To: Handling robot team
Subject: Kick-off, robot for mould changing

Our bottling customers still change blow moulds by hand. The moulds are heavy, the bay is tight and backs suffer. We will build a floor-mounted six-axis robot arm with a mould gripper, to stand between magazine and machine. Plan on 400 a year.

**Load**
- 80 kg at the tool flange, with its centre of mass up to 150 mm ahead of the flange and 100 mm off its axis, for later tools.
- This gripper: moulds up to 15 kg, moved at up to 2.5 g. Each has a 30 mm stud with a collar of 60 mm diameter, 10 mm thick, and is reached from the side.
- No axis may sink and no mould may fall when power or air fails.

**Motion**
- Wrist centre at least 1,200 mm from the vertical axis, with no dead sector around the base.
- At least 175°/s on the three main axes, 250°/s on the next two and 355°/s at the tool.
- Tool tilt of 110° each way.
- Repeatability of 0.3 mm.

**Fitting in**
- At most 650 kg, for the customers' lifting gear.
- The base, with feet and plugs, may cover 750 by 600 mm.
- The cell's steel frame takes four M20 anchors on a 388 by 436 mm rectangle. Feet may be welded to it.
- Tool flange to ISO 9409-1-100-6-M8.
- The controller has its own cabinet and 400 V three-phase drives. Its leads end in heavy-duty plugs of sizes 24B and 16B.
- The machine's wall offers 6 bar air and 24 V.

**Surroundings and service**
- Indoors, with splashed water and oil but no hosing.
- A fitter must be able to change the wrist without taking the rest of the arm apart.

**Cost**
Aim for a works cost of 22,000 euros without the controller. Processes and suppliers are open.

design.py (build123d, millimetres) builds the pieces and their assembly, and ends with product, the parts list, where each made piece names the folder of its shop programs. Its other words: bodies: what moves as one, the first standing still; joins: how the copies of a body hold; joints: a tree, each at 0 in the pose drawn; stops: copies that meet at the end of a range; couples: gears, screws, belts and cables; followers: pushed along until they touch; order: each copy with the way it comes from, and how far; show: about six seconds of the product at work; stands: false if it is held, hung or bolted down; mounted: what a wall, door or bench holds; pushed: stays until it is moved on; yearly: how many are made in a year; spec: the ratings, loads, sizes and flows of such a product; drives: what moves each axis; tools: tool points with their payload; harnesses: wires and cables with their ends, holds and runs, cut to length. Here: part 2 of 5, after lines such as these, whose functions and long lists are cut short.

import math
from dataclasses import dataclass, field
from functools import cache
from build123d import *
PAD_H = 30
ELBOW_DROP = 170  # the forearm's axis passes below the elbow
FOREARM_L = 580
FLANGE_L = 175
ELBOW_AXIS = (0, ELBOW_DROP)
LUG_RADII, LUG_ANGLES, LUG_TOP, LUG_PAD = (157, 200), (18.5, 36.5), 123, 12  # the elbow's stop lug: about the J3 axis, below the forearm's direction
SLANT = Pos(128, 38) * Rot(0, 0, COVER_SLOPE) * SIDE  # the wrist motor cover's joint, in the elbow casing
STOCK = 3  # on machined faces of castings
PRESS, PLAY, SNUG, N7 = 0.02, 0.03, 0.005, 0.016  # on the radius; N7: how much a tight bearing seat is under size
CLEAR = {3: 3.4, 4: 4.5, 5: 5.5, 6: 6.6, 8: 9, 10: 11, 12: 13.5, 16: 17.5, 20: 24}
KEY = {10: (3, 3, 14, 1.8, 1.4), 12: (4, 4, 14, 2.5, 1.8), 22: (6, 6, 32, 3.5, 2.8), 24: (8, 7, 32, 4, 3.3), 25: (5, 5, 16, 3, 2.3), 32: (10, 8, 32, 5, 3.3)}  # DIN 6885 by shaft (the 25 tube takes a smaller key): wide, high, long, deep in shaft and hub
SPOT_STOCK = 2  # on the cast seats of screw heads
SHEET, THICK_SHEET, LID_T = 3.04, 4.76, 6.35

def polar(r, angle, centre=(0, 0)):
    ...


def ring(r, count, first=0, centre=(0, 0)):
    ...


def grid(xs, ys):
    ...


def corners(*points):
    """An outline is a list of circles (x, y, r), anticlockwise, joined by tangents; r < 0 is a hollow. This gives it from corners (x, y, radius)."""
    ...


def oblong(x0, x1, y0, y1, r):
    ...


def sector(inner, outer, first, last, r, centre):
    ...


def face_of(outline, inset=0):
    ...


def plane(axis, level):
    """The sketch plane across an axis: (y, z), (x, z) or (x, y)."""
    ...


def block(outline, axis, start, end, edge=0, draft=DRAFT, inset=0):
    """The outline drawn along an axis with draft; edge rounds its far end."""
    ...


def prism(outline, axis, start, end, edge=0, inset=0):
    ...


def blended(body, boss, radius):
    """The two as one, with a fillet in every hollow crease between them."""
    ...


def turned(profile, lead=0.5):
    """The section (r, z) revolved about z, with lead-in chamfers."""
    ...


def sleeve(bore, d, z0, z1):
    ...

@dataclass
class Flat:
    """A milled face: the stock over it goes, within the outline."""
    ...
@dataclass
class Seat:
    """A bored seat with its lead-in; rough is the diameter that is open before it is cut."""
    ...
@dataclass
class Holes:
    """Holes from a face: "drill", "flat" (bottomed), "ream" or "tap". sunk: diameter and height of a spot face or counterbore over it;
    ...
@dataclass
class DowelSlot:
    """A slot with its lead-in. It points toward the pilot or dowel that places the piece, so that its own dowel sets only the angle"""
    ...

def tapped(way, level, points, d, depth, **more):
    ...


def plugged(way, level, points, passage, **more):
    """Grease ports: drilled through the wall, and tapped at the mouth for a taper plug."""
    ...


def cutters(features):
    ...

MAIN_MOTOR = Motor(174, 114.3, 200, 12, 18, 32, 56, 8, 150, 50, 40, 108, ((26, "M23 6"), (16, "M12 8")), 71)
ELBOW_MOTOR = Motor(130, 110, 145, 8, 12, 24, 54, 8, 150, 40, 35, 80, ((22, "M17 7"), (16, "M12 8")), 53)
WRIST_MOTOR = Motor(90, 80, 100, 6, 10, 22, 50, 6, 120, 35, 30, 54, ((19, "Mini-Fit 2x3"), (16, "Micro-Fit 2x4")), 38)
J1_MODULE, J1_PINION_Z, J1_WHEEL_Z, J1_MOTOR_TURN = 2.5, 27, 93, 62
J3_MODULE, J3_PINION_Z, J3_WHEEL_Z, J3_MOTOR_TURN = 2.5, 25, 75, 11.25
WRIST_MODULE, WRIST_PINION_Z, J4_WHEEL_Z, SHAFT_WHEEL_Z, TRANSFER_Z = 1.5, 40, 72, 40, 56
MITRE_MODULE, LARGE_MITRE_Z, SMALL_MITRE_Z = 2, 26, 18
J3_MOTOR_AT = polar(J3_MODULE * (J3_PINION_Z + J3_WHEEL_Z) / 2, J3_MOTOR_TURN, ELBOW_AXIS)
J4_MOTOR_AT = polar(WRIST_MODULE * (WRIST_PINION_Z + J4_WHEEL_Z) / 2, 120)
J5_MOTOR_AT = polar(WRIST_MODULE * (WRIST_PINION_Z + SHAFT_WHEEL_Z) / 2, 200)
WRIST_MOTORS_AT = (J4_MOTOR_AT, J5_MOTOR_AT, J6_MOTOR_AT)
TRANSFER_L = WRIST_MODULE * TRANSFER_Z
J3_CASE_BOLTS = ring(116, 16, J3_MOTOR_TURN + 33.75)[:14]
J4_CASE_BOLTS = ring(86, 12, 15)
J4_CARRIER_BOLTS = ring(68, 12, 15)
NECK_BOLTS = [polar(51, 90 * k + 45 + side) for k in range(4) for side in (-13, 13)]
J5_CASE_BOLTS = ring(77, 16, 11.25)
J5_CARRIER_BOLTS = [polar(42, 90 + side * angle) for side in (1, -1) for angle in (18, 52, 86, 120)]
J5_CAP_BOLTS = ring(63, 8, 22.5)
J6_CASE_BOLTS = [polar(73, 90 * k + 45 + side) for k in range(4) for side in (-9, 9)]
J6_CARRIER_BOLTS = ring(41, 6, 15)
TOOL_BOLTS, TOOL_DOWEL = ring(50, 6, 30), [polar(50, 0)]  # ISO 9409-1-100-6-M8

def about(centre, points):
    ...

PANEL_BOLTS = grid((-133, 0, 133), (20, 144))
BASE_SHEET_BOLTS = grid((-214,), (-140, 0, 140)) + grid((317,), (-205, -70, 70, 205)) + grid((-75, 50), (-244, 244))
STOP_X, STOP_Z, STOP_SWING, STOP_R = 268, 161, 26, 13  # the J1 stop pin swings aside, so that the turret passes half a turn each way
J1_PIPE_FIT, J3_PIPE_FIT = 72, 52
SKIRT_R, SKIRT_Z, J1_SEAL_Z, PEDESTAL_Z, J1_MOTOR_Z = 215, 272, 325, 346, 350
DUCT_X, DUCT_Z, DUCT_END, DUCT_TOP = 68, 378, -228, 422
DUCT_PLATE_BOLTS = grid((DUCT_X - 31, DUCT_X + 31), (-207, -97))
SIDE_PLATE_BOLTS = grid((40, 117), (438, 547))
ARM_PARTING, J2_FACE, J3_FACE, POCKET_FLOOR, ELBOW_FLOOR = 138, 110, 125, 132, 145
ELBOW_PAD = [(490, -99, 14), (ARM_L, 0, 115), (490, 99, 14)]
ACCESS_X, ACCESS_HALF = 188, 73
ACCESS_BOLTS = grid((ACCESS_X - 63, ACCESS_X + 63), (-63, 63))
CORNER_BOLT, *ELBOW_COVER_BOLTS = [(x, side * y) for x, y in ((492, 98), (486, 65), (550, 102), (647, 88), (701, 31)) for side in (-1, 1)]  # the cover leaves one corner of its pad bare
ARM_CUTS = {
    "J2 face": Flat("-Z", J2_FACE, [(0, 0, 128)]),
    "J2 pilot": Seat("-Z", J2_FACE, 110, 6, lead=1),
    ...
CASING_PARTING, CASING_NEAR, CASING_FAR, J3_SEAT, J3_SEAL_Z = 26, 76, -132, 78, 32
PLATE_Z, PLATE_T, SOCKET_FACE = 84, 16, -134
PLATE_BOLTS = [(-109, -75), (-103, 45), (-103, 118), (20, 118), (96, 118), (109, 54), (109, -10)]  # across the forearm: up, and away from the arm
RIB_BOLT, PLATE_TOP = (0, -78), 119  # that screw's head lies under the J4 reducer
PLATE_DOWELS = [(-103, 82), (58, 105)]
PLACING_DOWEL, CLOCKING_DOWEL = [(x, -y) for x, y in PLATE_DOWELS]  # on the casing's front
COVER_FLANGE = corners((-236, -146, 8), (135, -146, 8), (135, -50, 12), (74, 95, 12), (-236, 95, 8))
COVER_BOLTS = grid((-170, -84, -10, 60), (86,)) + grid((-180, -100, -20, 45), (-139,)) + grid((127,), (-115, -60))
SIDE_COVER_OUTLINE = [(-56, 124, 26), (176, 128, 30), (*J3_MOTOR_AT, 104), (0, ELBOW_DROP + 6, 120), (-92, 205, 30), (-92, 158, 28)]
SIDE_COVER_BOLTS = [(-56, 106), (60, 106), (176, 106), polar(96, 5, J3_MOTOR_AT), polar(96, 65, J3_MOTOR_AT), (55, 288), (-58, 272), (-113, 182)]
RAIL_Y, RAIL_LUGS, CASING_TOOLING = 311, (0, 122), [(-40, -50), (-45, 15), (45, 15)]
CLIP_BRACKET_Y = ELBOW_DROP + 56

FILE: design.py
CASING_CUTS = {
    "J3 face": Flat("+Z", J3_SEAT, [(*ELBOW_AXIS, 142)]),
    "J3 pilot": Seat("+Z", J3_SEAT, 204, 17, ELBOW_AXIS, 198, 1),
    "seal": Seat("+Z", J3_SEAL_Z, 72, 8, ELBOW_AXIS, 56, 1),
    "J3 case": tapped("+Z", J3_SEAT, about(ELBOW_AXIS, J3_CASE_BOLTS), 10, 21),
    "near tooling": Holes("+Z", CASING_NEAR, CASING_TOOLING, 8, 10),  # plugged afterwards
    "far tooling": Holes("-Z", CASING_FAR - STOCK, CASING_TOOLING, 8, 15),
    "far rim": Flat("-Z", CASING_FAR, oblong(-140, 240, 86, 330, 10), 15),
    "side cover": tapped("-Z", CASING_FAR, SIDE_COVER_BOLTS, 6, 13),
    "rail": tapped("-Z", CASING_FAR, grid(RAIL_LUGS, (RAIL_Y,)), 8, 18),
    "J3 motor seat": Flat("-Z", 0, oblong(J3_MOTOR_AT[0] - 70, J3_MOTOR_AT[0] + 67, J3_MOTOR_AT[1] - 67, J3_MOTOR_AT[1] + 67, 24)),
    "J3 motor pilot": Seat("-Z", 0, ELBOW_MOTOR.pilot, 4, J3_MOTOR_AT, 66),
    "J3 pinion": Seat("-Z", 4, 72, 56, J3_MOTOR_AT, 66, 0),
    "J3 pinion screw": Holes("-Z", 60, [J3_MOTOR_AT], 18, 8, "flat"),
    "J3 motor": tapped("-Z", 0, ELBOW_MOTOR.bolts(J3_MOTOR_AT), 8, 16),
    "clip bracket": tapped("-Z", 18, grid((-12, 12), (CLIP_BRACKET_Y,)), 6, 9),
    "J3 outlet": plugged("+X", 139.5, [(0, 45)], 43, frame=Pos(*ELBOW_AXIS) * Rot(0, 0, 90 + J3_MOTOR_TURN)),  # grease leaves through the ring, to the outside
    "front": Flat("-X", -PLATE_Z, oblong(-135, 38, -150, 100, 10)),
    "front beside the reducer": Flat("-X", -PLATE_Z, oblong(15, PLATE_TOP + 3, -150, 25, 10)),
    "plate": tapped("-X", -PLATE_Z, [(x, -y) for x, y in (*PLATE_BOLTS, RIB_BOLT)], 10, 27),
    "plate dowel": Holes("-X", -PLATE_Z, [PLACING_DOWEL], 8, 11, "ream"),
    "second dowel": DowelSlot("-X", -PLATE_Z, CLOCKING_DOWEL, PLACING_DOWEL, 8, 10),
    "socket pad": Flat("-X", SOCKET_FACE, oblong(105, 240, -145, 20, 10), 5),
    "socket plate": tapped("-X", SOCKET_FACE, grid((144, 204), (-100, -20)), 6, 10),
    "slant": Flat("+Z", 0, oblong(-250, 145, -150, 108, 2), frame=SLANT),
    "motor cover": tapped("+Z", 0, COVER_BOLTS, 6, 22, frame=SLANT),
}


def flare(wall):
    """What is cut from the casing's rear, which widens from the reducer toward the J3 motor."""
    rear = prism(corners((162 - wall, 90, 1), (248 - wall, -110, 1), (300, -110, 1), (300, 90, 1)), "Y", 0, 340)
    corner = prism(corners((134 - 1.4 * wall, 90, 1), (224 - 1.4 * wall, 0, 1), (300, 0, 1), (300, 90, 1)), "Y", -150, 150)
    return [rear, Pos(*ELBOW_AXIS) * Rot(0, 0, 45) * corner]


@cache
def casing_skin():
    def slant(along, out):
        return tuple((SLANT * Pos(along, 0, out)).position)[:2]

    front = -PLATE_Z - STOCK
    nose = corners((-60, 290, 1), (SOCKET_FACE - 5, 220, 20), (SOCKET_FACE - 5, PLATE_TOP + 5, 12), (front, PLATE_TOP + 5, 2), (front, -116, 12), (*slant(-240, STOCK), 12), (*slant(128, STOCK), 14), (230, 195, 1))[1:-1]
    outline = [(*J3_MOTOR_AT, 108), (*ELBOW_AXIS, 132), *nose]
    bar = corners((*slant(-238, STOCK + 4), 6), (*slant(140, STOCK + 4), 6), (*slant(140, -16), 6), (*slant(-238, -16), 6))
    with BuildPart() as casing:
        add(block(outline, "Z", CASING_PARTING, CASING_NEAR, 8))
        add(block(outline, "Z", CASING_PARTING, CASING_FAR - STOCK))
        for x in RAIL_LUGS:
            add(block([(x, RAIL_Y, 14), (x, 285, 20)], "Z", CASING_PARTING, CASING_FAR - STOCK))
            add(block([(x, RAIL_Y, 14), (x, 285, 20)], "Z", CASING_PARTING, CASING_PARTING + 14, 10))
        add(flare(0), mode=Mode.SUBTRACT)
        add(prism(corners((145, CASING_NEAR - 1, 5), (196, 50, 10), (206, -20, 5), (180, -20, 5), (128, 60, 5)), "Y", 235, 245, 3))  # a rib from the ring to the rear
        add(block([(*ELBOW_AXIS, 140)], "Z", CASING_PARTING, J3_SEAT + STOCK, 6))
        add((block(bar, "Z", CASING_PARTING, 115) + block(bar, "Z", CASING_PARTING, -160)) & SLANT * prism(COVER_FLANGE, "Z", -30, STOCK))
        add(prism(corners((-121, -131, 10), (PLATE_TOP, -131, 10), (PLATE_TOP, 22, 4), (34, 22, 4), (34, 88, 10), (-121, 88, 10)), "X", front, -PLATE_Z + 22))
    return casing.part


@cache
def casing_room():
    inside = [(*J3_MOTOR_AT, 97), (*ELBOW_AXIS, 121), *corners((-55, 280, 1), (-122, 215, 12), (-122, 135, 8), (-62, 135, 8), (-62, -105, 5), (0, -105, 5), (235, 90, 5), (214, 125, 5), (219, 195, 1))[1:-1]]
    opening = corners((-104, 68, 8), (-104, -27, 8), (-90, -27, 4), (-90, -121, 8), (6, -121, 8), (6, -78, 4), (100, -78, 8), (100, 17, 8), (-8, 17, 4), (-8, 68, 8))
    with BuildPart() as room:
        add(prism(inside, "Z", -122, 68.5, 4))
        add(prism([(*ELBOW_AXIS, 116)], "Z", 80, 18, 4), mode=Mode.SUBTRACT)
        add(prism([(*ELBOW_AXIS, 134)], "Z", 80, 46, 4), mode=Mode.SUBTRACT)
        add(prism(oblong(J3_MOTOR_AT[0] - 66, J3_MOTOR_AT[0] + 66, J3_MOTOR_AT[1] - 66, J3_MOTOR_AT[1] + 66, 24), "Z", 80, -STOCK), mode=Mode.SUBTRACT)
        add(prism(oblong(-140, 240, 140, 320, 5), "Z", 80, 20), mode=Mode.SUBTRACT)
        add(prism([(114, 270, 16), (138, 256, 18)], "Z", 12, 60))
        add(flare(10), mode=Mode.SUBTRACT)
        add(prism(opening, "X", -PLATE_Z - 15, -50))
        add(prism([(*polar(73, 45, J3_MOTOR_AT), 22)], "Z", -110, CASING_FAR - 15))
        add(prism(SIDE_COVER_OUTLINE, "Z", -110, CASING_FAR - 15, inset=15))
    with BuildPart() as gears:
        add(prism([(*ELBOW_AXIS, 99)], "Z", J3_SEAT + 15, J3_SEAL_Z, 2))
        add(prism([(*ELBOW_AXIS, 28)], "Z", 18, 40))
        add(prism([(*J3_MOTOR_AT, 33)], "Z", -10, 60))
    return [room.part, gears.part]


def make_elbow_casing():
    with BuildPart() as casing:
        add(casing_skin())
        add(casing_room(), mode=Mode.SUBTRACT)
        add(cutters(CASING_CUTS), mode=Mode.SUBTRACT)
    return casing.part


COVER_WALL = 5
MOTOR_COVER_CUTS = {
    "joint": Flat("-Z", 0, oblong(-245, 140, -150, 108, 2), 2),
    "screws": Holes("+Z", 6, COVER_BOLTS, CLEAR[6], 6.3, "flat", (12, 6)),
}


def motor_cover_body(wall):
    side = corners((-268, -30, 6), (88, -30, 6), (-46, 101, 14), (-127, 89, 14))
    end = corners((-140, -30, 6), (82, -30, 6), (82, 72, 10), (44, 112, 6), (-102, 112, 6), (-140, 72, 10))
    with BuildPart() as cover:
        add(block(oblong(-260, 120, -132, 74.5, 12), "Z", -2 - wall, 110, inset=wall))
        add(prism(side, "Y", -150, 100, inset=wall), mode=Mode.INTERSECT)
        add(prism(end, "X", -280, 180, inset=wall), mode=Mode.INTERSECT)
        split(bisect_by=Plane((4, 74, 8), z_dir=(7, 4, 6)).offset(-wall), keep=Keep.BOTTOM)
    return cover.part


@cache
def motor_cover_skin():
    with BuildPart() as cover:
        add(motor_cover_body(0))
        add(block(COVER_FLANGE, "Z", -2, 8, 2, draft=3))
    return cover.part


@cache
def motor_cover_room():
    return motor_cover_body(COVER_WALL)


def make_wrist_motor_cover():
    with BuildPart() as cover:
        add(motor_cover_skin())
        add(motor_cover_room(), mode=Mode.SUBTRACT)
        add(cutters(MOTOR_COVER_CUTS), mode=Mode.SUBTRACT)
    return cover.part


SIDE_COVER_TOP, SIDE_COVER_SEAT = -290, 6.5
SIDE_COVER_DOME = [(-10, 160, 44), (160, 160, 44), (*J3_MOTOR_AT, 88), (40, 232, 48), (-10, 200, 44)]
SIDE_COVER_CUTS = {
    "joint": Flat("+Z", CASING_FAR, oblong(-126, 230, 86, 303, 2), 2),
    "screws": Holes("-Z", CASING_FAR - SIDE_COVER_SEAT, SIDE_COVER_BOLTS, CLEAR[6], SIDE_COVER_SEAT + 0.3, sunk=(14.5, SPOT_STOCK)),
}


@cache
def side_cover_skin():
    with BuildPart() as cover:
        add(blended(block(SIDE_COVER_OUTLINE, "Z", CASING_FAR + 2, CASING_FAR - 6, 2, draft=3), block(SIDE_COVER_DOME, "Z", CASING_FAR - 4, SIDE_COVER_TOP, 18, draft=1.5), 3))
        for at in SIDE_COVER_BOLTS:  # pads that are faced for the screws' heads
            add(block([(*at, 6.5)], "Z", CASING_FAR - 2, CASING_FAR - SIDE_COVER_SEAT - SPOT_STOCK, draft=3))
    return cover.part


@cache
def side_cover_room():
    return block(SIDE_COVER_DOME, "Z", CASING_FAR + 3, SIDE_COVER_TOP + COVER_WALL, 13, draft=1.5, inset=COVER_WALL)


def make_elbow_side_cover():
    with BuildPart() as cover:
        add(side_cover_skin())
        add(side_cover_room(), mode=Mode.SUBTRACT)
        add(cutters(SIDE_COVER_CUTS), mode=Mode.SUBTRACT)
    return cover.part


# ---------------------------------------------------------------- forearm: z along it from below the elbow, x up
CASE_Z, J4_SEAT, NECK_Z, NECK_BACK, NECK_END, NECK_FLANGE = PLATE_Z + PLATE_T, 185, 250, 290, 430, 20
PLATE_OUTLINE = corners((-121, -88, 10), (34, -88, 10), (34, -22, 12), (PLATE_TOP, -22, 10), (PLATE_TOP, 131, 10), (-121, 131, 10))
DRAIN_X, DRAIN_AT = -104, (J5_MOTOR_AT[1], 134)
CASE_RAW = J4_SEAT + 6.5  # the raw face stands over the stop lug, so that the casting can lie on it
GEAR_CASE_CUTS = {
    "joint": Flat("-Z", CASE_Z, oblong(-124, PLATE_TOP + 3, -91, 134, 2)),
    "dowel": Holes("+Z", CASE_Z + 16, PLATE_DOWELS[:1], 8, 16.3, "ream"),
    "second dowel": DowelSlot("+Z", CASE_Z + 16, PLATE_DOWELS[1], PLATE_DOWELS[0], 8, 16.3),
    "J4 face": Flat("+Z", J4_SEAT, [(0, 0, 97)], CASE_RAW - J4_SEAT),
    "J4 pilot": Seat("+Z", J4_SEAT, 118, 16, rough=112, lead=1),
    "J4 case": tapped("+Z", J4_SEAT, J4_CASE_BOLTS, 6, 13),
    "plate": Holes("+Z", CASE_Z + 14, PLATE_BOLTS, CLEAR[10], 14.3, "flat", (18, 4)),
    "rib": Holes("+Z", CASE_Z + 64, [RIB_BOLT], CLEAR[10], 64.3, "flat", (17.5, 21)),
    "grease": tapped("+Z", 178, [polar(108, 120)], 8, 17, sunk=(16, 4)),
    "outlet": plugged("-X", DRAIN_X, [DRAIN_AT], 19),
}


@cache
def gear_case_skin():
    with BuildPart() as case:
        add(block(PLATE_OUTLINE, "Z", CASE_Z - STOCK, CASE_Z + 16, 3))
        add(turned([(0, CASE_Z - STOCK), (68, CASE_Z - STOCK), (68, 122), (88, 150), (88, 163), (93, 165), (95, 168), (95, CASE_RAW), (0, CASE_RAW)], 0))
        for at, top in zip(WRIST_MOTORS_AT, (180, 158, 158)):
            add(block([(*at, 42), (0, 0, 50)], "Z", CASE_Z + 8, top, 6))
        add(prism(sector(*LUG_RADII, *(90 + angle for angle in LUG_ANGLES), 3, (ELBOW_DROP, 0)), "Y", -26, -LUG_TOP, 2))
        add(prism([(*RIB_BOLT, 9.5), (0, -62, 14)], "Z", CASE_Z + 8, 160))
        add(prism(oblong(25, 60, 144, 171, 4), "Y", -50, -87, 3))  # a rib ties the lug to the J4 flange
        add(prism([(*DRAIN_AT, 10)], "X", -80, DRAIN_X, 2))
    return case.part


@cache
def gear_case_room():
    with BuildPart() as room:
        add(prism([(0, 0, 37)], "Z", CASE_Z - 15, CASE_Z + 20))  # the motor plate shuts it
        add(prism([(0, 0, 60)], "Z", CASE_Z + 12, 170, 3))
        add(prism([(0, 0, 56)], "Z", 160, J4_SEAT + 15))
        for at, top in zip(WRIST_MOTORS_AT, (164, 150, 150)):
            add(prism([(*at, 34), (0, 0, 35)], "Z", CASE_Z - 15, top, 3))
        add(prism([(*J4_MOTOR_AT, 14)], "Z", 160, 170, 3))  # over the J4 pinion's screw
    return room.part


def make_gear_case():
    with BuildPart() as case:
        add(gear_case_skin())
        add(gear_case_room(), mode=Mode.SUBTRACT)
        add(cutters(GEAR_CASE_CUTS), mode=Mode.SUBTRACT)
    return case.part


NOSE_R, NOSE_Z = 34, 386  # the drive sleeve's nose guides the wrist over its last 36; the splines meet over the last 22
NECK_SECTION = [(35, NECK_Z), (80, NECK_Z), (80, NECK_BACK), (56, NECK_BACK), (56, 294), (48, 298), (46, 306), (42.5, 404), (42.5, NECK_END - NECK_FLANGE), (59, NECK_END - NECK_FLANGE), (59, NECK_END),
                (38, NECK_END), (38, 422), (NOSE_R, 422), (NOSE_R, NOSE_Z - 2), (32, NOSE_Z - 2), (32, NECK_Z + 6), (35, NECK_Z + 6)]
NECK_DOWEL = [(51, 0)]
NECK_CUTS = {
    "carrier": Holes("-Z", NECK_Z, J4_CARRIER_BOLTS, CLEAR[8], 41),
    "wrist": Holes("+Z", NECK_END, NECK_BOLTS, CLEAR[8], 21),
    "dowel": Holes("+Z", NECK_END, NECK_DOWEL, 8, 12, "ream"),
    "outlet": plugged("+Y", 43.5, [(0, 374)], 15),  # grease from the gear case has passed the J4 reducer, the needles and the splines
}


def make_neck():
    with BuildPart() as neck:
        add(turned(NECK_SECTION, 1))
        add(cutters(NECK_CUTS), mode=Mode.SUBTRACT)
    return neck.part


# ---------------------------------------------------------------- wrist: the origin is its centre
HEAD_R, HEAD_HALF, HEAD_FOOT, BOSS_Y = 52, 36, NECK_END - FOREARM_L, 67
HEAD_CUTS = {
    "foot": Flat("-Z", HEAD_FOOT, [(0, 0, 62)]),
    "drive sleeve": Seat("-Z", HEAD_FOOT, 56, 97, rough=50),
    "the mitre's way": Seat("-Z", HEAD_FOOT + 97, 56, 37, rough=56, lead=0),
    "neck": tapped("-Z", HEAD_FOOT, NECK_BOLTS, 8, 26),
    "dowel": Holes("-Z", HEAD_FOOT, NECK_DOWEL, 8, 12, "ream"),
    "J5 face": Flat("-Y", -HEAD_HALF, [(0, 0, HEAD_R + 3)]),
    "J5 pilot": Seat("-Y", -HEAD_HALF, 58, 20, rough=52),
    "J5 carrier": tapped("-Y", -HEAD_HALF, J5_CARRIER_BOLTS, 8, 17),
    "boss": Flat("+Y", BOSS_Y, [(0, 0, 31)]),
    "cross sleeve": Seat("+Y", BOSS_Y, 39.5, 46, rough=34, lead=0.75),
    "cross sleeve, in line": Seat("-Y", 20, 40, BOSS_Y - 19, rough=39.5, lead=0),
    "outlet": plugged("-X", -HEAD_R, [(0, 0)], 27),  # grease
}


@cache
def head_skin():
    with BuildPart() as head:
        add(turned([(0, HEAD_FOOT - STOCK), (59, HEAD_FOOT - STOCK), (59, HEAD_FOOT + 17), (56, HEAD_FOOT + 20), (42, HEAD_FOOT + 23), (37, HEAD_FOOT + 29), (35, HEAD_FOOT + 40), (35, -20), (0, -20)], 0))
        add(block([(0, 0, HEAD_R)], "Y", 0, -HEAD_HALF - STOCK))
        add(blended(block([(0, 0, HEAD_R)], "Y", 0, HEAD_HALF, 8), block([(0, 0, 28)], "Y", 20, BOSS_Y + STOCK), 4))
        for side in (1, -1):  # ribs from the flange
            rib = corners((0, HEAD_FOOT + 10, 1), (57, HEAD_FOOT + 10, 1), (57, HEAD_FOOT + 22, 4), (30, -88, 1), (0, -88, 1))
            add(block(oblong(-12, 12, HEAD_FOOT, -80, 4), "Y", 0, side * 60) & Rot(0, 0, 90 - side * 90) * prism(rib, "X", -15, 15))
    return head.part


@cache
def head_room():
    with BuildPart() as room:
        add(turned([(0, HEAD_FOOT - 15), (25, HEAD_FOOT - 15), (25, -58), (29, -54), (29, -14), (0, -14)], 0))
        add(prism([(0, 0, 30)], "Y", -26, 24, 3))
        add(prism([(0, 0, 26)], "Y", -20, -HEAD_HALF - 15))
        add(prism([(0, 0, 17)], "Y", 20, BOSS_Y + 15))
    return room.part


def make_wrist_head():
    with BuildPart() as head:
        add(head_skin())
        add(head_room(), mode=Mode.SUBTRACT)
        add(cutters(HEAD_CUTS), mode=Mode.SUBTRACT)
    return head.part


TILT_PARTING, J5_SEAT, BOX_Y, J6_SEAT, TILT_HALF = -41, -54, 72, 107, 74
BOX_BOLTS = grid((-62, 62), (68, 94))
WEDGE_TIP, WEDGE_SLOPE = (9, 57), 36
WEDGE_HEEL = polar(71.5, WEDGE_SLOPE, WEDGE_TIP)
TILT_CUTS = {
    "J5 face": Flat("-Y", J5_SEAT, [(0, 0, 89)]),
    "J5 pilot": Seat("-Y", J5_SEAT, 136, 16, rough=130, lead=1),
    "carrier relief": Seat("-Y", J5_SEAT + 16, 118, 5, rough=112, lead=0),
    "J5 case": tapped("-Y", J5_SEAT, J5_CASE_BOLTS, 6, 17),
    "box face": Flat("+Y", BOX_Y, oblong(-78, 78, 52, 114, 2)),
    "cross sleeve": Seat("+Y", BOX_Y, 40, 64, (0, TRANSFER_L)),
    "box": tapped("+Y", BOX_Y, BOX_BOLTS, 8, 16),
    "J6 face": Flat("+Z", J6_SEAT, oblong(-78, 78, -78, 78, 2)),
    "J6 pilot": Seat("+Z", J6_SEAT, 60, 5),
    "mitre": Seat("+Z", J6_SEAT - 5, 44, 12, lead=0),
    "J6 case": tapped("+Z", J6_SEAT, J6_CASE_BOLTS, 8, 15),
    **{name: plugged("-Z", 0, [(side * 25, 0)], 29.5, frame=Pos(side * WEDGE_TIP[0], 0, WEDGE_TIP[1]) * Rot(0, -side * WEDGE_SLOPE, 0)) for name, side in (("inlet", 1), ("outlet", -1))},  # grease
}


@cache
def tilt_skin():
    cheek = [(0, 0, 87), (TILT_HALF - 6, 100, 6), (6 - TILT_HALF, 100, 6)]
    front, wedge = J6_SEAT + STOCK, [(*WEDGE_TIP, 8), (*WEDGE_HEEL, 3), (WEDGE_HEEL[0], 104, 1)]
    with BuildPart() as housing:
        add(block(cheek, "Y", TILT_PARTING, J5_SEAT + 1, 2))
        add(block([(0, 0, 86)], "Y", TILT_PARTING - 4, J5_SEAT - STOCK))
        add(prism(corners(*wedge, *((-x, z, r) for x, z, r in wedge[::-1])), "Y", TILT_PARTING - 4, 45))  # the wedge clears the neck at full tilt
        add(prism(oblong(-TILT_HALF, TILT_HALF, 56, front, 6), "Y", BOX_Y + STOCK, 40, 3))
        add(prism(oblong(-TILT_HALF - 1, TILT_HALF + 1, -BOX_Y, BOX_Y - 2, 14), "Z", front, 98, 2))
        add(prism(oblong(-TILT_HALF - 1, TILT_HALF + 1, -BOX_Y, TILT_PARTING - 1, 14), "Z", 100, 91, 2))
        add(block(oblong(-88, -60, 86, 104, 4), "Y", -47, -64, 2))  # pad for the J6 zero mark
    return housing.part


@cache
def tilt_room():
    return prism([(0, 0, 65)], "Y", J5_SEAT - 15, TILT_PARTING)


def make_tilting_housing():
    with BuildPart() as housing:
        add(tilt_skin())
        add(tilt_room(), mode=Mode.SUBTRACT)
        add(cutters(TILT_CUTS), mode=Mode.SUBTRACT)
    return housing.part


BOX_FLOOR, BOX_RIM, GLAND_D = 83, 102, 45
TRUNNION_D, TRUNNION_END = 50, 84  # the cross sleeve's head is J5's second support: the inner ring of a 6810 floats on it, and the reducer alone places the hand along the axis
BOX_SEAL, BOX_SEAL_Y = (TRUNNION_D, 58, 4), 83.5  # a lip seal between that bearing and the gears' grease: bore, outside, width; its open side
BOX_OUTLINE = [(0, 0, 54), (0, TRANSFER_L, 54)]
BOX_LID_BOLTS = [(0, -49.5), (0, TRANSFER_L + 49.5), *grid((-49.5, 49.5), (0, TRANSFER_L))]
BOX_CUTS = {
    "sole": Flat("-Y", BOX_Y, oblong(-76, 76, -58, 142, 2), 2),
    "rim": Flat("+Y", BOX_RIM, oblong(-58, 58, -58, 142, 2), 2),
    "bearing": Seat("-Y", BOX_Y, 65 - N7, 7),
    "seal": Seat("+Y", BOX_FLOOR, BOX_SEAL[1] - 0.5, BOX_SEAL[2], lead=0.75),
    "seal, in line": Seat("-Y", BOX_Y + 7, BOX_SEAL[1], BOX_SEAL[2] + 1, rough=BOX_SEAL[1] - 0.5, lead=0),
    "cross sleeve": Seat("-Y", BOX_Y, GLAND_D, 12, (0, TRANSFER_L), lead=1),  # only the sleeve's O-ring touches it: the bearing alone places the box
    **{f"gear room {k + 1}": Seat("+Y", BOX_RIM, 90, BOX_RIM - BOX_FLOOR - 1, (x, z), 83, 0) for k, (x, z, _) in enumerate(BOX_OUTLINE)},
    "ears": Holes("+Y", BOX_Y + 12, BOX_BOLTS, CLEAR[8], 12.3, "flat", (15, 20)),
    "lid": tapped("+Y", BOX_RIM, BOX_LID_BOLTS, 4, 10),
}


@cache
def gear_box_skin():
    with BuildPart() as box:
        add(block(BOX_OUTLINE, "Y", BOX_Y - 2, BOX_RIM + 2))
        add(block(oblong(-72, 72, 58, 104, 10), "Y", BOX_Y - 2, BOX_Y + 14, 2))
    return box.part


@cache
def gear_box_room():
    return block(BOX_OUTLINE, "Y", BOX_RIM + 3, BOX_FLOOR, 2, draft=1.5, inset=11.5)


def make_wrist_gear_box():
    with BuildPart() as box:
        add(gear_box_skin())
        add(gear_box_room(), mode=Mode.SUBTRACT)
        add(cutters(BOX_CUTS), mode=Mode.SUBTRACT)
    return box.part


# ---------------------------------------------------------------- turned pieces: sections (r, z)
@dataclass
class Splines:
    """Involute splines on a shaft's end, and the neck that the hob runs out into."""
    module: float
    teeth: int
    face: tuple  # from, to
    neck_end: float

    def radius(self, modules):
        """So many modules outside the pitch circle."""
        return self.module * (self.teeth / 2 + modules)

    def neck(self):
        return 2 * self.radius(-1.3), self.face[1], self.neck_end


# The wrist slides off on the splines. They carry torque only, are packed with molybdenum grease, and lie in the forearm's grease room, whose way out is through the neck.
J5_SPLINES, J6_SPLINES = Splines(0.7, 33, (386, 402), 410), Splines(0.6, 17, (359, 375), 382)
TUBE_BEARING, TUBE_SHOULDER = 151, 158  # the J5 tube's locating bearing, shut in between the J4 wheel and the reducer's input gear
TUBE_BEARING_SEAT = 37 / 2 + SNUG  # H6: the outer ring slides in
SHAFT_NEEDLES, TUBE_NEEDLES = 325.5, (247, 263)  # each drive shaft's second bearing
SHAFT_END = J6_SPLINES.face[0] - 1  # the pinion shaft keeps the drive shaft in its rear bearing
J1_TRACK, J3_TRACK = 35, 25  # the lip seals run on hardened tracks that pass clear through the press fits
J1_PIPE = [(31, 146), (39, 146), (39, 150), (J1_PIPE_FIT / 2 + 1.5 * PRESS, 150), (J1_PIPE_FIT / 2 + 1.5 * PRESS, 189), (J1_TRACK, 193), (J1_TRACK, PEDESTAL_Z - 7), (J1_TRACK - 2, PEDESTAL_Z - 1), (31, PEDESTAL_Z - 1)]
J3_PIPE = [(21.5, 19), (J3_TRACK - 1.8, 19), (J3_TRACK, 24), (J3_TRACK, 127), (J3_PIPE_FIT / 2 + PRESS, 131), (J3_PIPE_FIT / 2 + PRESS, ELBOW_FLOOR - 2), (29, ELBOW_FLOOR - 2), (29, ELBOW_FLOOR + 2), (21.5, ELBOW_FLOOR + 2)]
TUBE_SEAT, SHAFT_SEAT, HUB_SEAT = 25.012 / 2, 10.01 / 2, 12.01 / 2  # m5
TUBE_BAR, SHAFT_BAR, TUBE_BORE, TUBE_TRACK, JOURNAL, NEEDLE_SEAT = 28.575 / 2, 12.7 / 2, 7, 14, 6, (16 - PRESS) / 2
J5_DRIVE_TUBE = [(TUBE_BORE, 122), (TUBE_SEAT, 122), (TUBE_SEAT, TUBE_SHOULDER), (TUBE_BAR, TUBE_SHOULDER), (TUBE_BAR, 242), (TUBE_TRACK, 242), (TUBE_TRACK, 312), (TUBE_TRACK - 0.5, 314), (TUBE_SEAT, 314), (TUBE_SEAT, 336),
                 (NEEDLE_SEAT, 336), (NEEDLE_SEAT, SHAFT_NEEDLES), (TUBE_BORE, SHAFT_NEEDLES)]
CIRCLIP_GROOVE, TUBE_GROOVE = (23.9, 123.7, 125), (23.9, 420.7, 422)  # DIN 471 25 x 1.2: diameter, from, to
J5_PINION_TUBE = [(NEEDLE_SEAT, J5_SPLINES.face[0]), (J5_SPLINES.radius(1), J5_SPLINES.face[0]), (J5_SPLINES.radius(1), J5_SPLINES.neck_end), (TUBE_SEAT, 412), (TUBE_SEAT, 431), (TUBE_BAR, 431), (TUBE_BAR, 516),
                  (TUBE_SEAT, 516), (TUBE_SEAT, 543), (NEEDLE_SEAT, 543), (NEEDLE_SEAT, 532.5), (TUBE_BORE, 532.5), (TUBE_BORE, 400), (NEEDLE_SEAT, 400)]
J6_DRIVE_SHAFT = [(0, 90.5), (SHAFT_SEAT, 90.5), (SHAFT_SEAT, 119), (SHAFT_BAR, 119), (SHAFT_BAR, 322), (JOURNAL, 322), (JOURNAL, 338), (HUB_SEAT, 338.2), (HUB_SEAT, SHAFT_END), (0, SHAFT_END)]
J6_PINION_SHAFT = [(0, J6_SPLINES.face[0]), (J6_SPLINES.radius(1), J6_SPLINES.face[0]), (J6_SPLINES.radius(1), J6_SPLINES.neck_end), (JOURNAL, 382.7), (JOURNAL, 402), (SHAFT_BAR, 402), (SHAFT_BAR, 531),
                   (JOURNAL, 531), (JOURNAL, 548), (SHAFT_SEAT, 548), (SHAFT_SEAT, 566), (0, 566)]
CROSS_SHAFT = [(0, 14), (SHAFT_SEAT, 14), (SHAFT_SEAT, 32), (HUB_SEAT, 32), (HUB_SEAT, 100), (0, 100)]
CROSS_GROOVE, SHAFT_GROOVE = (11.5, 97, 98.1), (11.5, 383.8, 384.9)  # DIN 471 12 x 1
J5_COUPLING = [(12.5, 314), (18, 314), (18, J5_SPLINES.face[1]), (J5_SPLINES.radius(-1), J5_SPLINES.face[1]), (J5_SPLINES.radius(-1), 372), (12.5, 372)]
J6_COUPLING = [(6, 339), (10, 339), (10, J6_SPLINES.neck_end - 1), (J6_SPLINES.radius(-1), J6_SPLINES.neck_end - 1), (J6_SPLINES.radius(-1), SHAFT_END), (6, SHAFT_END)]
WHEEL_SPACER = sleeve(25.1, 29, 142, TUBE_BEARING)
DRIVE_SEAT, CROSS_SEAT = 21, 14  # J6: the inner rings are tight, so the outer ones are only tapped in
DRIVE_SLEEVE = [(DRIVE_SEAT, 411), (26, 411), (26, NOSE_Z), (NOSE_R - 0.02, NOSE_Z), (NOSE_R - 0.02, 422), (37.5, 422), (37.5, NECK_END), (27.98, NECK_END), (27.98, 525),
                (DRIVE_SEAT, 525), (DRIVE_SEAT, 516), (19, 516), (19, 431), (DRIVE_SEAT, 431)]
TRUNNION = TRUNNION_D / 2 - 2 * SNUG  # g6
CROSS_SLEEVE = [(CROSS_SEAT, 32), (19.7, 32), (19.7, 43), (20 + PRESS, 45), (20 + PRESS, BOSS_Y), (TRUNNION, BOSS_Y), (TRUNNION, TRUNNION_END - 0.5), (TRUNNION - 0.3, TRUNNION_END),
                (CROSS_SEAT, TRUNNION_END), (CROSS_SEAT, 73), (12, 73), (12, 40), (CROSS_SEAT, 40)]  # tight only between its bearings
SEALED_SLEEVE = [*CROSS_SLEEVE[:4], (20 + PRESS, BOX_Y), (GLAND_D / 2 - 0.15, BOX_Y), (GLAND_D / 2 - 0.15, 81), (CROSS_SEAT, 81), *CROSS_SLEEVE[9:]]  # for the second cross shaft: its head enters the gear box
SLEEVE_GROOVE = (GLAND_D - 3, 75.35, 78)
SLEEVE_RING = (SLEEVE_GROOVE[0] + 2, 2)
WRIST_CAP = [(0, 90), (50, 90), (50, 88), (69, 88), (69, 92), (56, 92), (56, 97), (53, 100), (0, 100)]
WRIST_CAP_CUTS = {"screws": Holes("+Z", 92, J5_CAP_BOLTS, CLEAR[4], 5), "grease": tapped("+Z", 100, [(0, 0)], 8, 13)}
TOOL_FLANGE = [(0, 162), (20, 162), (20, 157), (62.5, 157), (62.5, FLANGE_L), (31.5, FLANGE_L), (31.5, FLANGE_L - 6), (0, FLANGE_L - 6)]  # ISO 9409-1-100-6-M8
TOOL_FLANGE_CUTS = {
    "carrier": Holes("+Z", FLANGE_L - 9, J6_CARRIER_BOLTS, CLEAR[8], 10, sunk=(13.5, 9)),
    "tool": tapped("+Z", FLANGE_L, TOOL_BOLTS, 8, 20.5),
    "dowel": Holes("+Z", FLANGE_L, TOOL_DOWEL, 8, 10, "ream"),
}
CENTRING_RING = sleeve(48, 63 - PLAY, FLANGE_L - 6, FLANGE_L + 4.8)
STUD, STUD_RELIEF = [(0, -30), (8, -30), (8, 0)], (13, -4.15, 0)  # M16
STOP_PIN = [(0, -12), (7, -12), (STOP_R, -6), (STOP_R, 71), (15, 71), (15, 93), (0, 93)]
STOP_PIN_EYE = Holes("+X", STOP_R, [(0, 0)], 10.2, 2 * STOP_R + 1)
BUFFER_STEM = [*STUD, (21, 0), (21, 42), (28, 46), (28, 52), (0, 52)]
# Where keys lie on the shafts: seat diameter and middle
KEYS = {"J5 drive tube": [(25, 134), (25, 324)], "J5 pinion tube": [(25, 533.5)], "J6 drive shaft": [(10, 109), (12, 348)], "J6 pinion shaft": [(10, 557)], "Cross shaft": [(10, 23), (12, 89)]}

def key_place(d, z):
    """A key lies on the +x side of its shaft."""
    return Plane((d / 2 - KEY[d][3], 0, z), x_dir=(0, 0, 1), z_dir=(1, 0, 0)).location


@cache
def make_key(d):
    with BuildPart() as key:
        with BuildSketch():
            SlotOverall(KEY[d][2], KEY[d][0])
        extrude(amount=KEY[d][1])
    return key.part


def keyway(d):
    with BuildPart() as slot:
        Box(d / 2 + KEY[d][4], KEY[d][0], 1200, align=(Align.MIN, Align.CENTER, Align.CENTER))
    return slot.part


def machined(section, cuts=(), lead=0.5):
    with BuildPart() as piece:
        add(turned(section, lead))
        if cuts:
            add(cuts, mode=Mode.SUBTRACT)
    return piece.part


def key_seats(name):
    return [key_place(d, z) * make_key(d) for d, z in KEYS[name]]


def recess(d, z0, z1):
    return turned(sleeve(d, 2 * d, z0, z1), 0)


def make_j1_cable_pipe():
    return machined(J1_PIPE, lead=1)


def make_j3_cable_pipe():
    return machined(J3_PIPE, lead=1)


def make_j5_drive_tube():
    return machined(J5_DRIVE_TUBE, key_seats("J5 drive tube") + [recess(*CIRCLIP_GROOVE)])


def make_j5_pinion_tube():
    return machined(J5_PINION_TUBE, key_seats("J5 pinion tube") + [recess(*TUBE_GROOVE), recess(*J5_SPLINES.neck())] + tooth_gaps(J5_SPLINES))


def make_j6_drive_shaft():
    return machined(J6_DRIVE_SHAFT, key_seats("J6 drive shaft"))


def make_j6_pinion_shaft():
    return machined(J6_PINION_SHAFT, key_seats("J6 pinion shaft") + [recess(*SHAFT_GROOVE), recess(*J6_SPLINES.neck())] + tooth_gaps(J6_SPLINES))


@cache
def make_cross_shaft():
    return machined(CROSS_SHAFT, key_seats("Cross shaft") + [recess(*CROSS_GROOVE)])


def make_j5_coupling():
    return machined(J5_COUPLING, [keyway(25), spline_way(J5_SPLINES)])


def make_j6_coupling():
    return machined(J6_COUPLING, [keyway(12), spline_way(J6_SPLINES)])


def make_wheel_spacer():
    return machined(WHEEL_SPACER)


def make_drive_sleeve():
    return machined(DRIVE_SLEEVE)


def make_cross_sleeve():
    return machined(CROSS_SLEEVE)


def make_sealed_sleeve():
    return machined(SEALED_SLEEVE, [recess(*SLEEVE_GROOVE)])


def make_wrist_cap():
    return machined(WRIST_CAP, cutters(WRIST_CAP_CUTS))


def make_tool_flange():
    return machined(TOOL_FLANGE, cutters(TOOL_FLANGE_CUTS))


def make_centring_ring():
    return machined(CENTRING_RING)


def make_stop_pin():
    return machined(STOP_PIN, STOP_PIN_EYE.cutters())


def make_buffer_stem():
    return machined(BUFFER_STEM, [recess(*STUD_RELIEF)])


# ---------------------------------------------------------------- gears
PRESSURE_ANGLE = math.radians(20)
# Pitch lines run at up to 16 m/s, so after hardening the spur gears' flanks are ground from the bore and the mitre gears are lapped in pairs.
GEAR_GRADE = 5  # ISO 1328
BACKLASH, SPLINE_PLAY = 0.05, 0.06  # in modules; in mm
SHIM = 0.5  # behind each mitre gear; the fitter picks it in steps of 0.1 to set the mesh


@dataclass
class Spur:
    module: float
    teeth: int
    face: tuple  # from, to
    bore: float
    hub: tuple = None  # diameter and where it starts, below the teeth
    recess: tuple = None  # diameter and level of the face that the screws clamp, sunk or raised
    lip: tuple = None  # bore and level of a lip that shuts a bearing in
    cuts: dict = field(default_factory=dict)  # a bolted wheel's holes; the others are keyed

    def section(self):
        tip, (z0, z1) = self.module * (self.teeth / 2 + 1), self.face
        foot = [(self.bore / 2, self.hub[1]), (self.hub[0] / 2, self.hub[1]), (self.hub[0] / 2, z0)] if self.hub else [(self.bore / 2, z0)]
        if self.lip:
            foot = [(self.bore / 2, self.lip[1]), (self.lip[0] / 2, self.lip[1]), (self.lip[0] / 2, z0)]
        top = [(self.recess[0] / 2, z1), (self.recess[0] / 2, self.recess[1]), (self.bore / 2, self.recess[1])] if self.recess else [(self.bore / 2, z1)]
        return [*foot, (tip, z0), (tip, z1), *top]


J1_WHEEL_BOLTS, J3_WHEEL_BOLTS, J4_WHEEL_BOLTS = ring(57, 6), ring(42, 6), ring(29, 6)
J1_WHEEL = Spur(J1_MODULE, J1_WHEEL_Z, (294, 316), 90, recess=(130, 309), cuts={"screws": Holes("+Z", 309, J1_WHEEL_BOLTS, CLEAR[6], 16)})
J3_WHEEL = Spur(J3_MODULE, J3_WHEEL_Z, (-54, -36), 64, recess=(98, -42), cuts={"screws": Holes("+Z", -42, J3_WHEEL_BOLTS, CLEAR[5], 13)})
J4_WHEEL = Spur(WRIST_MODULE, J4_WHEEL_Z, (148, 160), 44, lip=(33, TUBE_BEARING - 0.05), cuts={"screws": Holes("-Z", 148, J4_WHEEL_BOLTS, CLEAR[4], 13)})
J5_WHEEL = Spur(WRIST_MODULE, SHAFT_WHEEL_Z, (125, 142), 25)
J6_WHEEL = Spur(WRIST_MODULE, SHAFT_WHEEL_Z, (106, 119), 10, (17, 98))
TRANSFER_GEAR = Spur(WRIST_MODULE, TRANSFER_Z, (85, 97), 12, (18, 81))
J1_PINION = Spur(J1_MODULE, J1_PINION_Z, (32, 57), MAIN_MOTOR.shaft, (52, 4))
J3_PINION = Spur(J3_MODULE, J3_PINION_Z, (34, 55), ELBOW_MOTOR.shaft, (42, 4))
J4_PINION = Spur(WRIST_MODULE, WRIST_PINION_Z, (63, 77), WRIST_MOTOR.shaft, (36, 4), (32, 73))
J5_PINION = Spur(WRIST_MODULE, WRIST_PINION_Z, (41, 55), WRIST_MOTOR.shaft, (36, 4), (32, WRIST_MOTOR.shaft_l + 1))
J6_PINION = Spur(WRIST_MODULE, WRIST_PINION_Z, (21, 35), WRIST_MOTOR.shaft, (36, 4), (36, WRIST_MOTOR.shaft_l + 1))


def half_tooth(module, teeth, r):
    """Half the angle of an involute tooth at radius r, in degrees."""
    def involute(angle):
        return math.tan(angle) - angle

    base = module * teeth / 2 * math.cos(PRESSURE_ANGLE)
    return math.degrees((math.pi / 2 - BACKLASH / 2) / teeth + involute(PRESSURE_ANGLE) - involute(math.acos(min(base / r, 1))))


def tooth_gaps(gear):
    pitch = gear.module * gear.teeth / 2
    root, tip = pitch - 1.25 * gear.module, pitch + gear.module + 0.1
    foot = max(root, pitch * math.cos(PRESSURE_ANGLE))
    radii = sorted({root, foot, (foot + pitch) / 2, pitch, (pitch + tip) / 2, tip})
    flanks = [[polar(r, 180 / gear.teeth + side * (180 / gear.teeth - half_tooth(gear.module, gear.teeth, r))) for r in radii] for side in (-1, 1)]
    with BuildPart() as gap:
        with BuildSketch(Plane.XY.offset(gear.face[0])):
            with BuildLine():
                for flank in flanks:
                    Spline(*flank)
                Line(flanks[0][0], flanks[1][0])
                Polyline(flanks[0][-1], polar(tip + 1, 180 / gear.teeth), flanks[1][-1])
            make_face()
        extrude(amount=gear.face[1] - gear.face[0])
    return [Rot(0, 0, 360 * k / gear.teeth) * gap.part for k in range(gear.teeth)]


def spline_outline(splines):
    """The section of the broach for a coupling."""
    flank = [(r, half_tooth(splines.module, splines.teeth, r) + math.degrees(SPLINE_PLAY / 2 / splines.radius(0))) for r in map(splines.radius, (-1.1, -0.4, 0.4, 1.2))]
    space = [(r, -angle) for r, angle in flank] + flank[::-1]
    return [polar(r, angle + 360 * k / splines.teeth) for k in range(splines.teeth) for r, angle in space]


def spline_way(splines):
    with BuildPart() as way:
        with BuildSketch(Plane.XY.offset(splines.face[0])):
            Polygon(*spline_outline(splines), align=None)
        extrude(amount=splines.neck_end - splines.face[0], both=True)
    return way.part


def spur_gear(gear):
    with BuildPart() as wheel:
        add(turned(gear.section()))
        add(tooth_gaps(gear), mode=Mode.SUBTRACT)
        add(cutters(gear.cuts) or keyway(gear.bore), mode=Mode.SUBTRACT)
    return wheel.part


def make_j1_centre_gear():
    return spur_gear(J1_WHEEL)


def make_j3_centre_gear():
    return spur_gear(J3_WHEEL)


def make_j4_wheel():
    return spur_gear(J4_WHEEL)


def make_j5_wheel():
    return spur_gear(J5_WHEEL)


def make_j6_wheel():
    return spur_gear(J6_WHEEL)


@cache
def make_transfer_gear():
    return spur_gear(TRANSFER_GEAR)


def make_j1_pinion():
    return spur_gear(J1_PINION)


def make_j3_pinion():
    return spur_gear(J3_PINION)


def make_j4_pinion():
    return spur_gear(J4_PINION)


def make_j5_pinion():
    return spur_gear(J5_PINION)


def make_j6_pinion():
    return spur_gear(J6_PINION)


@dataclass
class Mitre:
    """A straight mitre gear with its apex at the origin."""
    teeth: int
    face: float
    bore: float
    hub_d: float
    back: float

    def toe(self):
        """The small end of the teeth as a share of the large end."""
        return 1 - self.face / (MITRE_MODULE * self.teeth / math.sqrt(2))

    def heel(self, height):
        """(r, z) on the back cone, so high above the pitch circle."""
        pitch = MITRE_MODULE * self.teeth / 2
        return pitch + height / math.sqrt(2), pitch - height / math.sqrt(2)

    def section(self):
        tip, rim = self.heel(MITRE_MODULE), self.heel(-2.25 * MITRE_MODULE)
        dish, nose = ((r * self.toe(), z * self.toe()) for r, z in (rim, tip))
        return [(self.bore / 2, dish[1]), dish, nose, tip, rim, (self.hub_d / 2, rim[1]), (self.hub_d / 2, self.back), (self.bore / 2, self.back)]

    def flank(self, count=5):
        """One side of the gap that lies on +x, from root to tip, at the heel: the involute of the back cone's spur gear."""
        teeth = self.teeth * math.sqrt(2)
        pitch, points = MITRE_MODULE * teeth / 2, []
        for k in range(count):
            r = pitch + MITRE_MODULE * (2.4 * k / (count - 1) - 1.2)
            up, across = polar(r, 180 / teeth - half_tooth(MITRE_MODULE, teeth, r))
            x, z = self.heel(up - pitch)
            points.append(Vector(x, across, z))
        return points


LARGE_MITRE = Mitre(LARGE_MITRE_Z, 8, 25, 36, 55 - SHIM)
SMALL_MITRE = Mitre(SMALL_MITRE_Z, 7, 10, 19, 32 - SHIM)


def mitre_gear(gear):
    def profile(share):
        sides = [[Vector(p.X, side * p.Y, p.Z) * share for p in gear.flank()] for side in (-1, 1)]
        return Face(Wire([*(Edge.make_spline(side) for side in sides), *(Edge.make_line(sides[0][k], sides[1][k]) for k in (0, -1))]))

    with BuildPart() as wheel:
        add(turned(gear.section()))
        gap = loft([profile(0.45), profile(1.1)], ruled=True, mode=Mode.PRIVATE)
        add([Rot(0, 0, 360 * (k + 0.5) / gear.teeth) * gap for k in range(gear.teeth)], mode=Mode.SUBTRACT)
        add(keyway(gear.bore), mode=Mode.SUBTRACT)
    return wheel.part


@cache
def make_large_mitre():
    return mitre_gear(LARGE_MITRE)


@cache
def make_small_mitre():
    return mitre_gear(SMALL_MITRE)


def meshed(driver, driver_teeth, place, teeth, toward=None):
    """The place, turned so that its gear's gap takes the driver's tooth; every gear has a tooth on its own +x."""
    def bearing(frame, other):
        p = (frame.inverse() * Pos(toward or other.position)).position
        return math.degrees(math.atan2(p.Y, p.X))

    return place * Rot(0, 0, bearing(place, driver) - 180 / teeth + bearing(driver, place) * driver_teeth / teeth)


def mitred(driver, place, teeth):
    return meshed(driver, teeth, place, teeth, ((driver * Pos(0, 0, 10)).position + (place * Pos(0, 0, 10)).position) / 2)


# ---------------------------------------------------------------- sheet metal
@dataclass
class Sheet:
    """A blank with its holes (x, y, d) and windows; fold: where a flange starts along x, and its angle."""
    outline: list
    holes: list
    windows: list = field(default_factory=list)
    thickness: float = SHEET
    fold: tuple = None

    def allowance(self):
        return math.radians(self.fold[1]) * self.thickness * (1 + BEND_K)


def holes(points, d):
    return [(x, y, d) for x, y in points]


@dataclass
class Housing:
    """A heavy-duty connector of the B series, lying on the plate: its middle, the pitch of its holes, the length of its window, its gland."""
    at: tuple
    pitch: float
    window: float
    gland: float

    def bolts(self):
        return grid((-self.pitch / 2, self.pitch / 2), (-16, 16))

    def cut_out(self):
        return oblong(self.at[0] - self.window / 2, self.at[0] + self.window / 2, self.at[1] - 17.5, self.at[1] + 17.5, 3)


BEND_K = 0.38
BATTERY_AT, BOARD_BOLTS, BATTERY_LEAD = (62, 82), grid((-48, 48), (-30, 30)), (-26, -34)
POWER, SIGNAL = Housing((-64, 54), 130, 112, 42), Housing((-74, 110), 103, 82, 38)  # sizes 24B and 16B
CONNECTOR_PLATE = Sheet(oblong(-141, 141, 12, 152, 7), holes(PANEL_BOLTS, CLEAR[6]) + holes(about(BATTERY_AT, BOARD_BOLTS), CLEAR[3]) + holes(about(BATTERY_AT, [BATTERY_LEAD]), 9),
                        [POWER.cut_out(), SIGNAL.cut_out()], THICK_SHEET)
CONNECTOR_PLATE_CUTS = {"sockets": tapped("+Z", THICK_SHEET, about(POWER.at, POWER.bolts()) + about(SIGNAL.at, SIGNAL.bolts()), 4, 7), "earth": tapped("-Z", 0, [(-6, 122)], 6, 7)}
BASE_SHEET_SIDE = [(-222, -174, 6), (-143, -174, 6), (-143, -251, 6), (120, -251, 6), (120, -174, 6), (238, -174, 6), (238, -238, 6), (324, -238, 6)]  # it passes the floor pads by 4
BASE_SHEET = Sheet(corners(*BASE_SHEET_SIDE, *((x, -y, r) for x, y, r in BASE_SHEET_SIDE[::-1])), holes(BASE_SHEET_BOLTS, CLEAR[6]))
TURRET_PLATE = Sheet(oblong(31, 126, 429, 556, 7), holes(SIDE_PLATE_BOLTS, CLEAR[6]))
DUCT_PLATE = Sheet(oblong(DUCT_X - 39, DUCT_X + 39, -216, -88, 7), holes(DUCT_PLATE_BOLTS, CLEAR[6]))
ARM_PLATE = Sheet(oblong(ACCESS_X - ACCESS_HALF, ACCESS_X + ACCESS_HALF, -ACCESS_HALF, ACCESS_HALF, 8), holes(ACCESS_BOLTS, CLEAR[6]))
ELBOW_COVER = Sheet([(485, -66, 6), (553, -101, 10), *((x, y, r - 3) for x, y, r in ELBOW_PAD[1:])], holes(ELBOW_COVER_BOLTS, CLEAR[6]) + holes(ARM_CUTS["elbow grease"].points, 16))
GEAR_BOX_LID = Sheet([(x, y, r - 0.5) for x, y, r in BOX_OUTLINE], [], thickness=LID_T)
GEAR_BOX_LID_CUTS = {"screws": Holes("-Z", 0, BOX_LID_BOLTS, CLEAR[4], 7), "clip": tapped("-Z", 0, [(18, 50)], 6, 9), "grease": plugged("-Z", 0, [(30, TRANSFER_L + 15), (-30, -15)], LID_T)}
ARM_FEET, ARM_FOLD, ARM_TIP = [(y, -x) for x, y in NECK_BOLTS[1:3]], 117, 248  # the conduit arm stands on two of the wrist's screws
CONDUIT_ARM = Sheet([(0, 0, -43), (*ARM_FEET[0], 7.8), (160, ARM_FEET[0][1], 7.8), (ARM_TIP, 0, 25), (160, ARM_FEET[1][1], 7.8), (*ARM_FEET[1], 7.8)],
                    holes([*ARM_FEET, (ARM_TIP, 0)], CLEAR[8]), thickness=THICK_SHEET, fold=(ARM_FOLD, 90))
SOCKET_PLATE = Sheet(oblong(132, 290, -110, -10, 6), holes(CASING_CUTS["socket plate"].points, CLEAR[6]), thickness=THICK_SHEET, fold=(226, 32))
SPARE_SOCKET, SPARE_SOCKET_BOLTS = (174, -60), grid((0,), (-18, 18))
SOCKET_PLATE_CUTS = {"cap": tapped("-Z", 0, about(SPARE_SOCKET, SPARE_SOCKET_BOLTS), 4, 7)}
CLIP_BRACKET = Sheet(oblong(-10, 280, -26, 26, 4), holes(grid((0,), (-12, 12)), CLEAR[6]), thickness=THICK_SHEET, fold=(25, 90))  # long, so that the harness twists over a long stretch
CLIP_BRACKET_CUTS = {"clip": tapped("+X", CLIP_BRACKET.fold[0] + 2 * THICK_SHEET, [(18, 245)], 6, 7)}
NECK_RING = Sheet([(0, 0, 77)], holes(J4_CARRIER_BOLTS, CLEAR[8]) + holes([(0, 0)], 120))
WASHER_PLATE = Sheet([(0, 0, -43), (*NECK_BOLTS[0], 7.8), (0, 0, 58.6), (*NECK_BOLTS[1], 7.8)], holes(NECK_BOLTS[:2], CLEAR[8]))
SENSOR_AT, SENSOR_TILT = (-72, 260), 18
SENSOR_BOLTS = [polar(11, turn - SENSOR_TILT, SENSOR_AT) for turn in (90, 270)]
BRACKET_FEET = grid((-86,), (183, 197))
SENSOR_BRACKET = Sheet(corners((-94, 176, 3), (-78, 176, 3), (-78, 232, 6), (-58, 240, 3), (-52, 282, 3), (-88, 286, 3), (-94, 240, 6)), holes(BRACKET_FEET, CLEAR[4]))
SENSOR_BRACKET_CUTS = {"sensor": tapped("+Z", SHEET, SENSOR_BOLTS, 3, 5)}


def sheet_metal(sheet, cuts=None):
    t = sheet.thickness
    with BuildPart() as piece:
        with BuildSketch():
            add(face_of(sheet.outline))
            for x, y, d in sheet.holes:
                with Locations((x, y)):
                    Circle(d / 2, mode=Mode.SUBTRACT)
            for window in sheet.windows:
                add(face_of(window), mode=Mode.SUBTRACT)
        extrude(amount=t)
        if sheet.fold:
            x, angle = sheet.fold
            hinge = Axis((x, 0, 2 * t), (0, -1, 0))
            flange = split(bisect_by=plane("X", x + sheet.allowance()), mode=Mode.PRIVATE)
            split(bisect_by=plane("X", x), keep=Keep.BOTTOM)
            revolve(piece.faces().sort_by(Axis.X)[-1], hinge, angle)
            add((Pos(-sheet.allowance(), 0) * flange).rotate(hinge, angle))
        if cuts:
            add(cutters(cuts), mode=Mode.SUBTRACT)
    return piece.part


def make_connector_plate():
    return sheet_metal(CONNECTOR_PLATE, CONNECTOR_PLATE_CUTS)


def make_base_sheet():
    return sheet_metal(BASE_SHEET)


def make_turret_plate():
    return sheet_metal(TURRET_PLATE)


def make_duct_plate():
    return sheet_metal(DUCT_PLATE)


def make_arm_plate():
    return sheet_metal(ARM_PLATE)


def make_elbow_cover():
    return sheet_metal(ELBOW_COVER)


def make_gear_box_lid():
    return sheet_metal(GEAR_BOX_LID, GEAR_BOX_LID_CUTS)


def make_socket_plate():
    return sheet_metal(SOCKET_PLATE, SOCKET_PLATE_CUTS)


def make_clip_bracket():
    return sheet_metal(CLIP_BRACKET, CLIP_BRACKET_CUTS)


def make_conduit_arm():
    return sheet_metal(CONDUIT_ARM)


def make_neck_ring():
    return sheet_metal(NECK_RING)


@cache
def make_washer_plate():
    return sheet_metal(WASHER_PLATE)


def make_sensor_bracket():
    return sheet_metal(SENSOR_BRACKET, SENSOR_BRACKET_CUTS)


BOARD_L, BOARD_W, BOARD_T, BOARD_HOLE, STANDOFF_L = 106, 70, 1.6, 3.2, 15
BOARD_SOCKETS = {"J1": (-20, -24), "J2": (26, -24), **{f"J{3 + k}": (-36 + 28 * (k % 3), 2 + 16 * (k // 3)) for k in range(6)}}  # controller, battery, six encoders: pin 1


def make_junction_board():
    with BuildPart() as board:
        with BuildSketch():
            Rectangle(BOARD_L, BOARD_W)
            with Locations(*BOARD_BOLTS):
                Circle(BOARD_HOLE / 2, mode=Mode.SUBTRACT)
        extrude(amount=BOARD_T)
    return board.part


# ---------------------------------------------------------------- milled pieces: an outline between two levels, and its cuts
@dataclass
class Slab:
    outline: list
    levels: tuple
    cuts: dict


FLOOR_PAD = Slab(oblong(-29, 47, -40, 40, 3), (0, PAD_H), {"anchor": tapped("+Z", PAD_H, [(0, 0)], 20, PAD_H + 5)})  # clear of the base's openings; it stands out 8 beyond the foot's side
